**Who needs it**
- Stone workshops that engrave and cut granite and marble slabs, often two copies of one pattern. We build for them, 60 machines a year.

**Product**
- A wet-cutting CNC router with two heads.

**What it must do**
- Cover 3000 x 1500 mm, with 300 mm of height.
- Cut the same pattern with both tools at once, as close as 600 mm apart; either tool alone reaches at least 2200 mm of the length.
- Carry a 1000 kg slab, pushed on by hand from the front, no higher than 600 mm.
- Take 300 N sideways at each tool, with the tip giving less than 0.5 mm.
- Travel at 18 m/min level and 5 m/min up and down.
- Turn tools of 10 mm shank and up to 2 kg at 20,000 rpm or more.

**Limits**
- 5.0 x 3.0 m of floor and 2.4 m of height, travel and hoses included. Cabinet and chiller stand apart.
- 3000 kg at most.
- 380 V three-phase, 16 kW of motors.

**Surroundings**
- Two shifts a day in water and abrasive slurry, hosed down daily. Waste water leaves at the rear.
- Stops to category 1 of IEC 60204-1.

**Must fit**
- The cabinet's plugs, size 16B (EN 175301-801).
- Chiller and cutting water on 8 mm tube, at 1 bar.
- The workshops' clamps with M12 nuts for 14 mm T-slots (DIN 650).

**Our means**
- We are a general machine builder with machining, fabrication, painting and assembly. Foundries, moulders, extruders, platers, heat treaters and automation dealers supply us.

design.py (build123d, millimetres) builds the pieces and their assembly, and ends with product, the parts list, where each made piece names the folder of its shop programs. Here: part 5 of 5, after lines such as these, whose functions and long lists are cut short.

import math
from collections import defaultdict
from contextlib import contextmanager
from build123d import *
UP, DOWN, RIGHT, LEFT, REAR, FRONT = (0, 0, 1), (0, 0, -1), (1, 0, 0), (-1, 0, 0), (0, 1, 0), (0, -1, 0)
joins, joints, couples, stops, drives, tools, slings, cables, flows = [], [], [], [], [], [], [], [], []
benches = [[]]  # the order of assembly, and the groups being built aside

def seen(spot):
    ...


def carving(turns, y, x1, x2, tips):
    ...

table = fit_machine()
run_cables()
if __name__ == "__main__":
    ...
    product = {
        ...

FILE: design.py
        # The cabinet and the water chiller stand apart and are left out; they plug into the connector box and the water couplings on the left wall.
        # Rails, all from the cabinet (380 V three-phase, 20 kVA, behind a 40 A main breaker and a type B residual-current device):
        #   0 to 380 V, 2 x 12 A, from two 7.5 kW inverters with brake resistors, on 25 A breakers: the spindles
        #   220 V, 30 A, to six servo drives with dynamic brakes, on 10 A breakers: Y 2 x 5.5 A (16.5 A peak), X and Z 4 x 4.8 A (14.4 A peak)
        #   24 V, 5 A, from a switching supply: two brakes of 0.5 A, the oil pump's 1.3 A, four sensor hubs fused at 0.5 A, the stop circuit
        # Each drive and inverter also trips on its motor's overload.
        # Stop circuit, category 1 of IEC 60204-1: both buttons, with those of the cabinet and its pendant, lie in series in the safety relay's two channels.
        #   The drives brake at peak torque (the gantry in 5 mm) and the inverters run the spindles down; then the relay takes the torque off and drops the Z brakes.
        # Socket 1 (bed and gantry), 42 contacts:
        #   right and left Y servo: drives Y and Y', slaved; a 4 x 1.5 mm2 motor lead and an encoder lead each, through the bed's chain and the columns
        #   Y home and limit sensors, two a side: their saddle's hub, then a signal lead to inputs 1 to 4
        #   oil pump and its level switch: relay output 1 and input 12, one signal lead
        #   stop buttons: a four-core lead each, one inside the left wall and one through the bed's chain
        # Sockets 2 and 3 (heads 1 and 2), 33 contacts each, through the bed's chain and the head's:
        #   X servo: drive X1 or X2; a 4 x 1 mm2 motor lead and an encoder lead
        #   Z servo: drive Z1 or Z2; a 4 x 1 + 2 x 0.5 mm2 lead, whose pair feeds the brake from that drive's brake output, and an encoder lead
        #   spindle: inverter 1 or 2; a shielded 4 x 2.5 mm2 lead, on through the conduit
        #   X home, Z home, Z lower limit and, on head 1, the gap sensor: the head's hub, then a signal lead to inputs 5 to 11
        # Each socket has two power modules of 6 contacts and two signal modules of 17.
        # Bed, beam, both carriages and both slides have an earth wire with a screw of its own, and the fourth core of each motor lead earths its motor.
        # The six water couplings, 200 under the box and 200 before it, carry each head's coolant, in and out, and its cutting water.
        # The pump oils all twenty guide blocks and both ball nuts through six manifolds, whose spare ports are plugged; the racks are greased by hand.
        "cables": cables,
        "order": benches[0],  # cables and tubes have no steps: they are laid before the hatches, hoods and bellows go on
        "carries": [{"on": table, "newtons": 10000}],
        "spec": {"grams": 2_450_000,
                 "volts": 380, "watts": 16000, "flows": flows,
                 "loads": [{"on": tool["on"], "newtons": 300, "way": seen(REAR), "at": tool["at"]} for tool in tools]},
        "show": [{"move": carving(4, 400, 500, 300, 190), "seconds": 1.7},
                 {"move": carving(10, 400, 500, 300, 30), "seconds": 1.6},
                 {"move": carving(16, 10, 880, -80, 30), "seconds": 1.3},
                 {"move": carving(22, -380, 500, 300, 30), "seconds": 1.3},
                 {"move": carving(24, -380, 500, 300, 90), "seconds": 0.7}],
    }
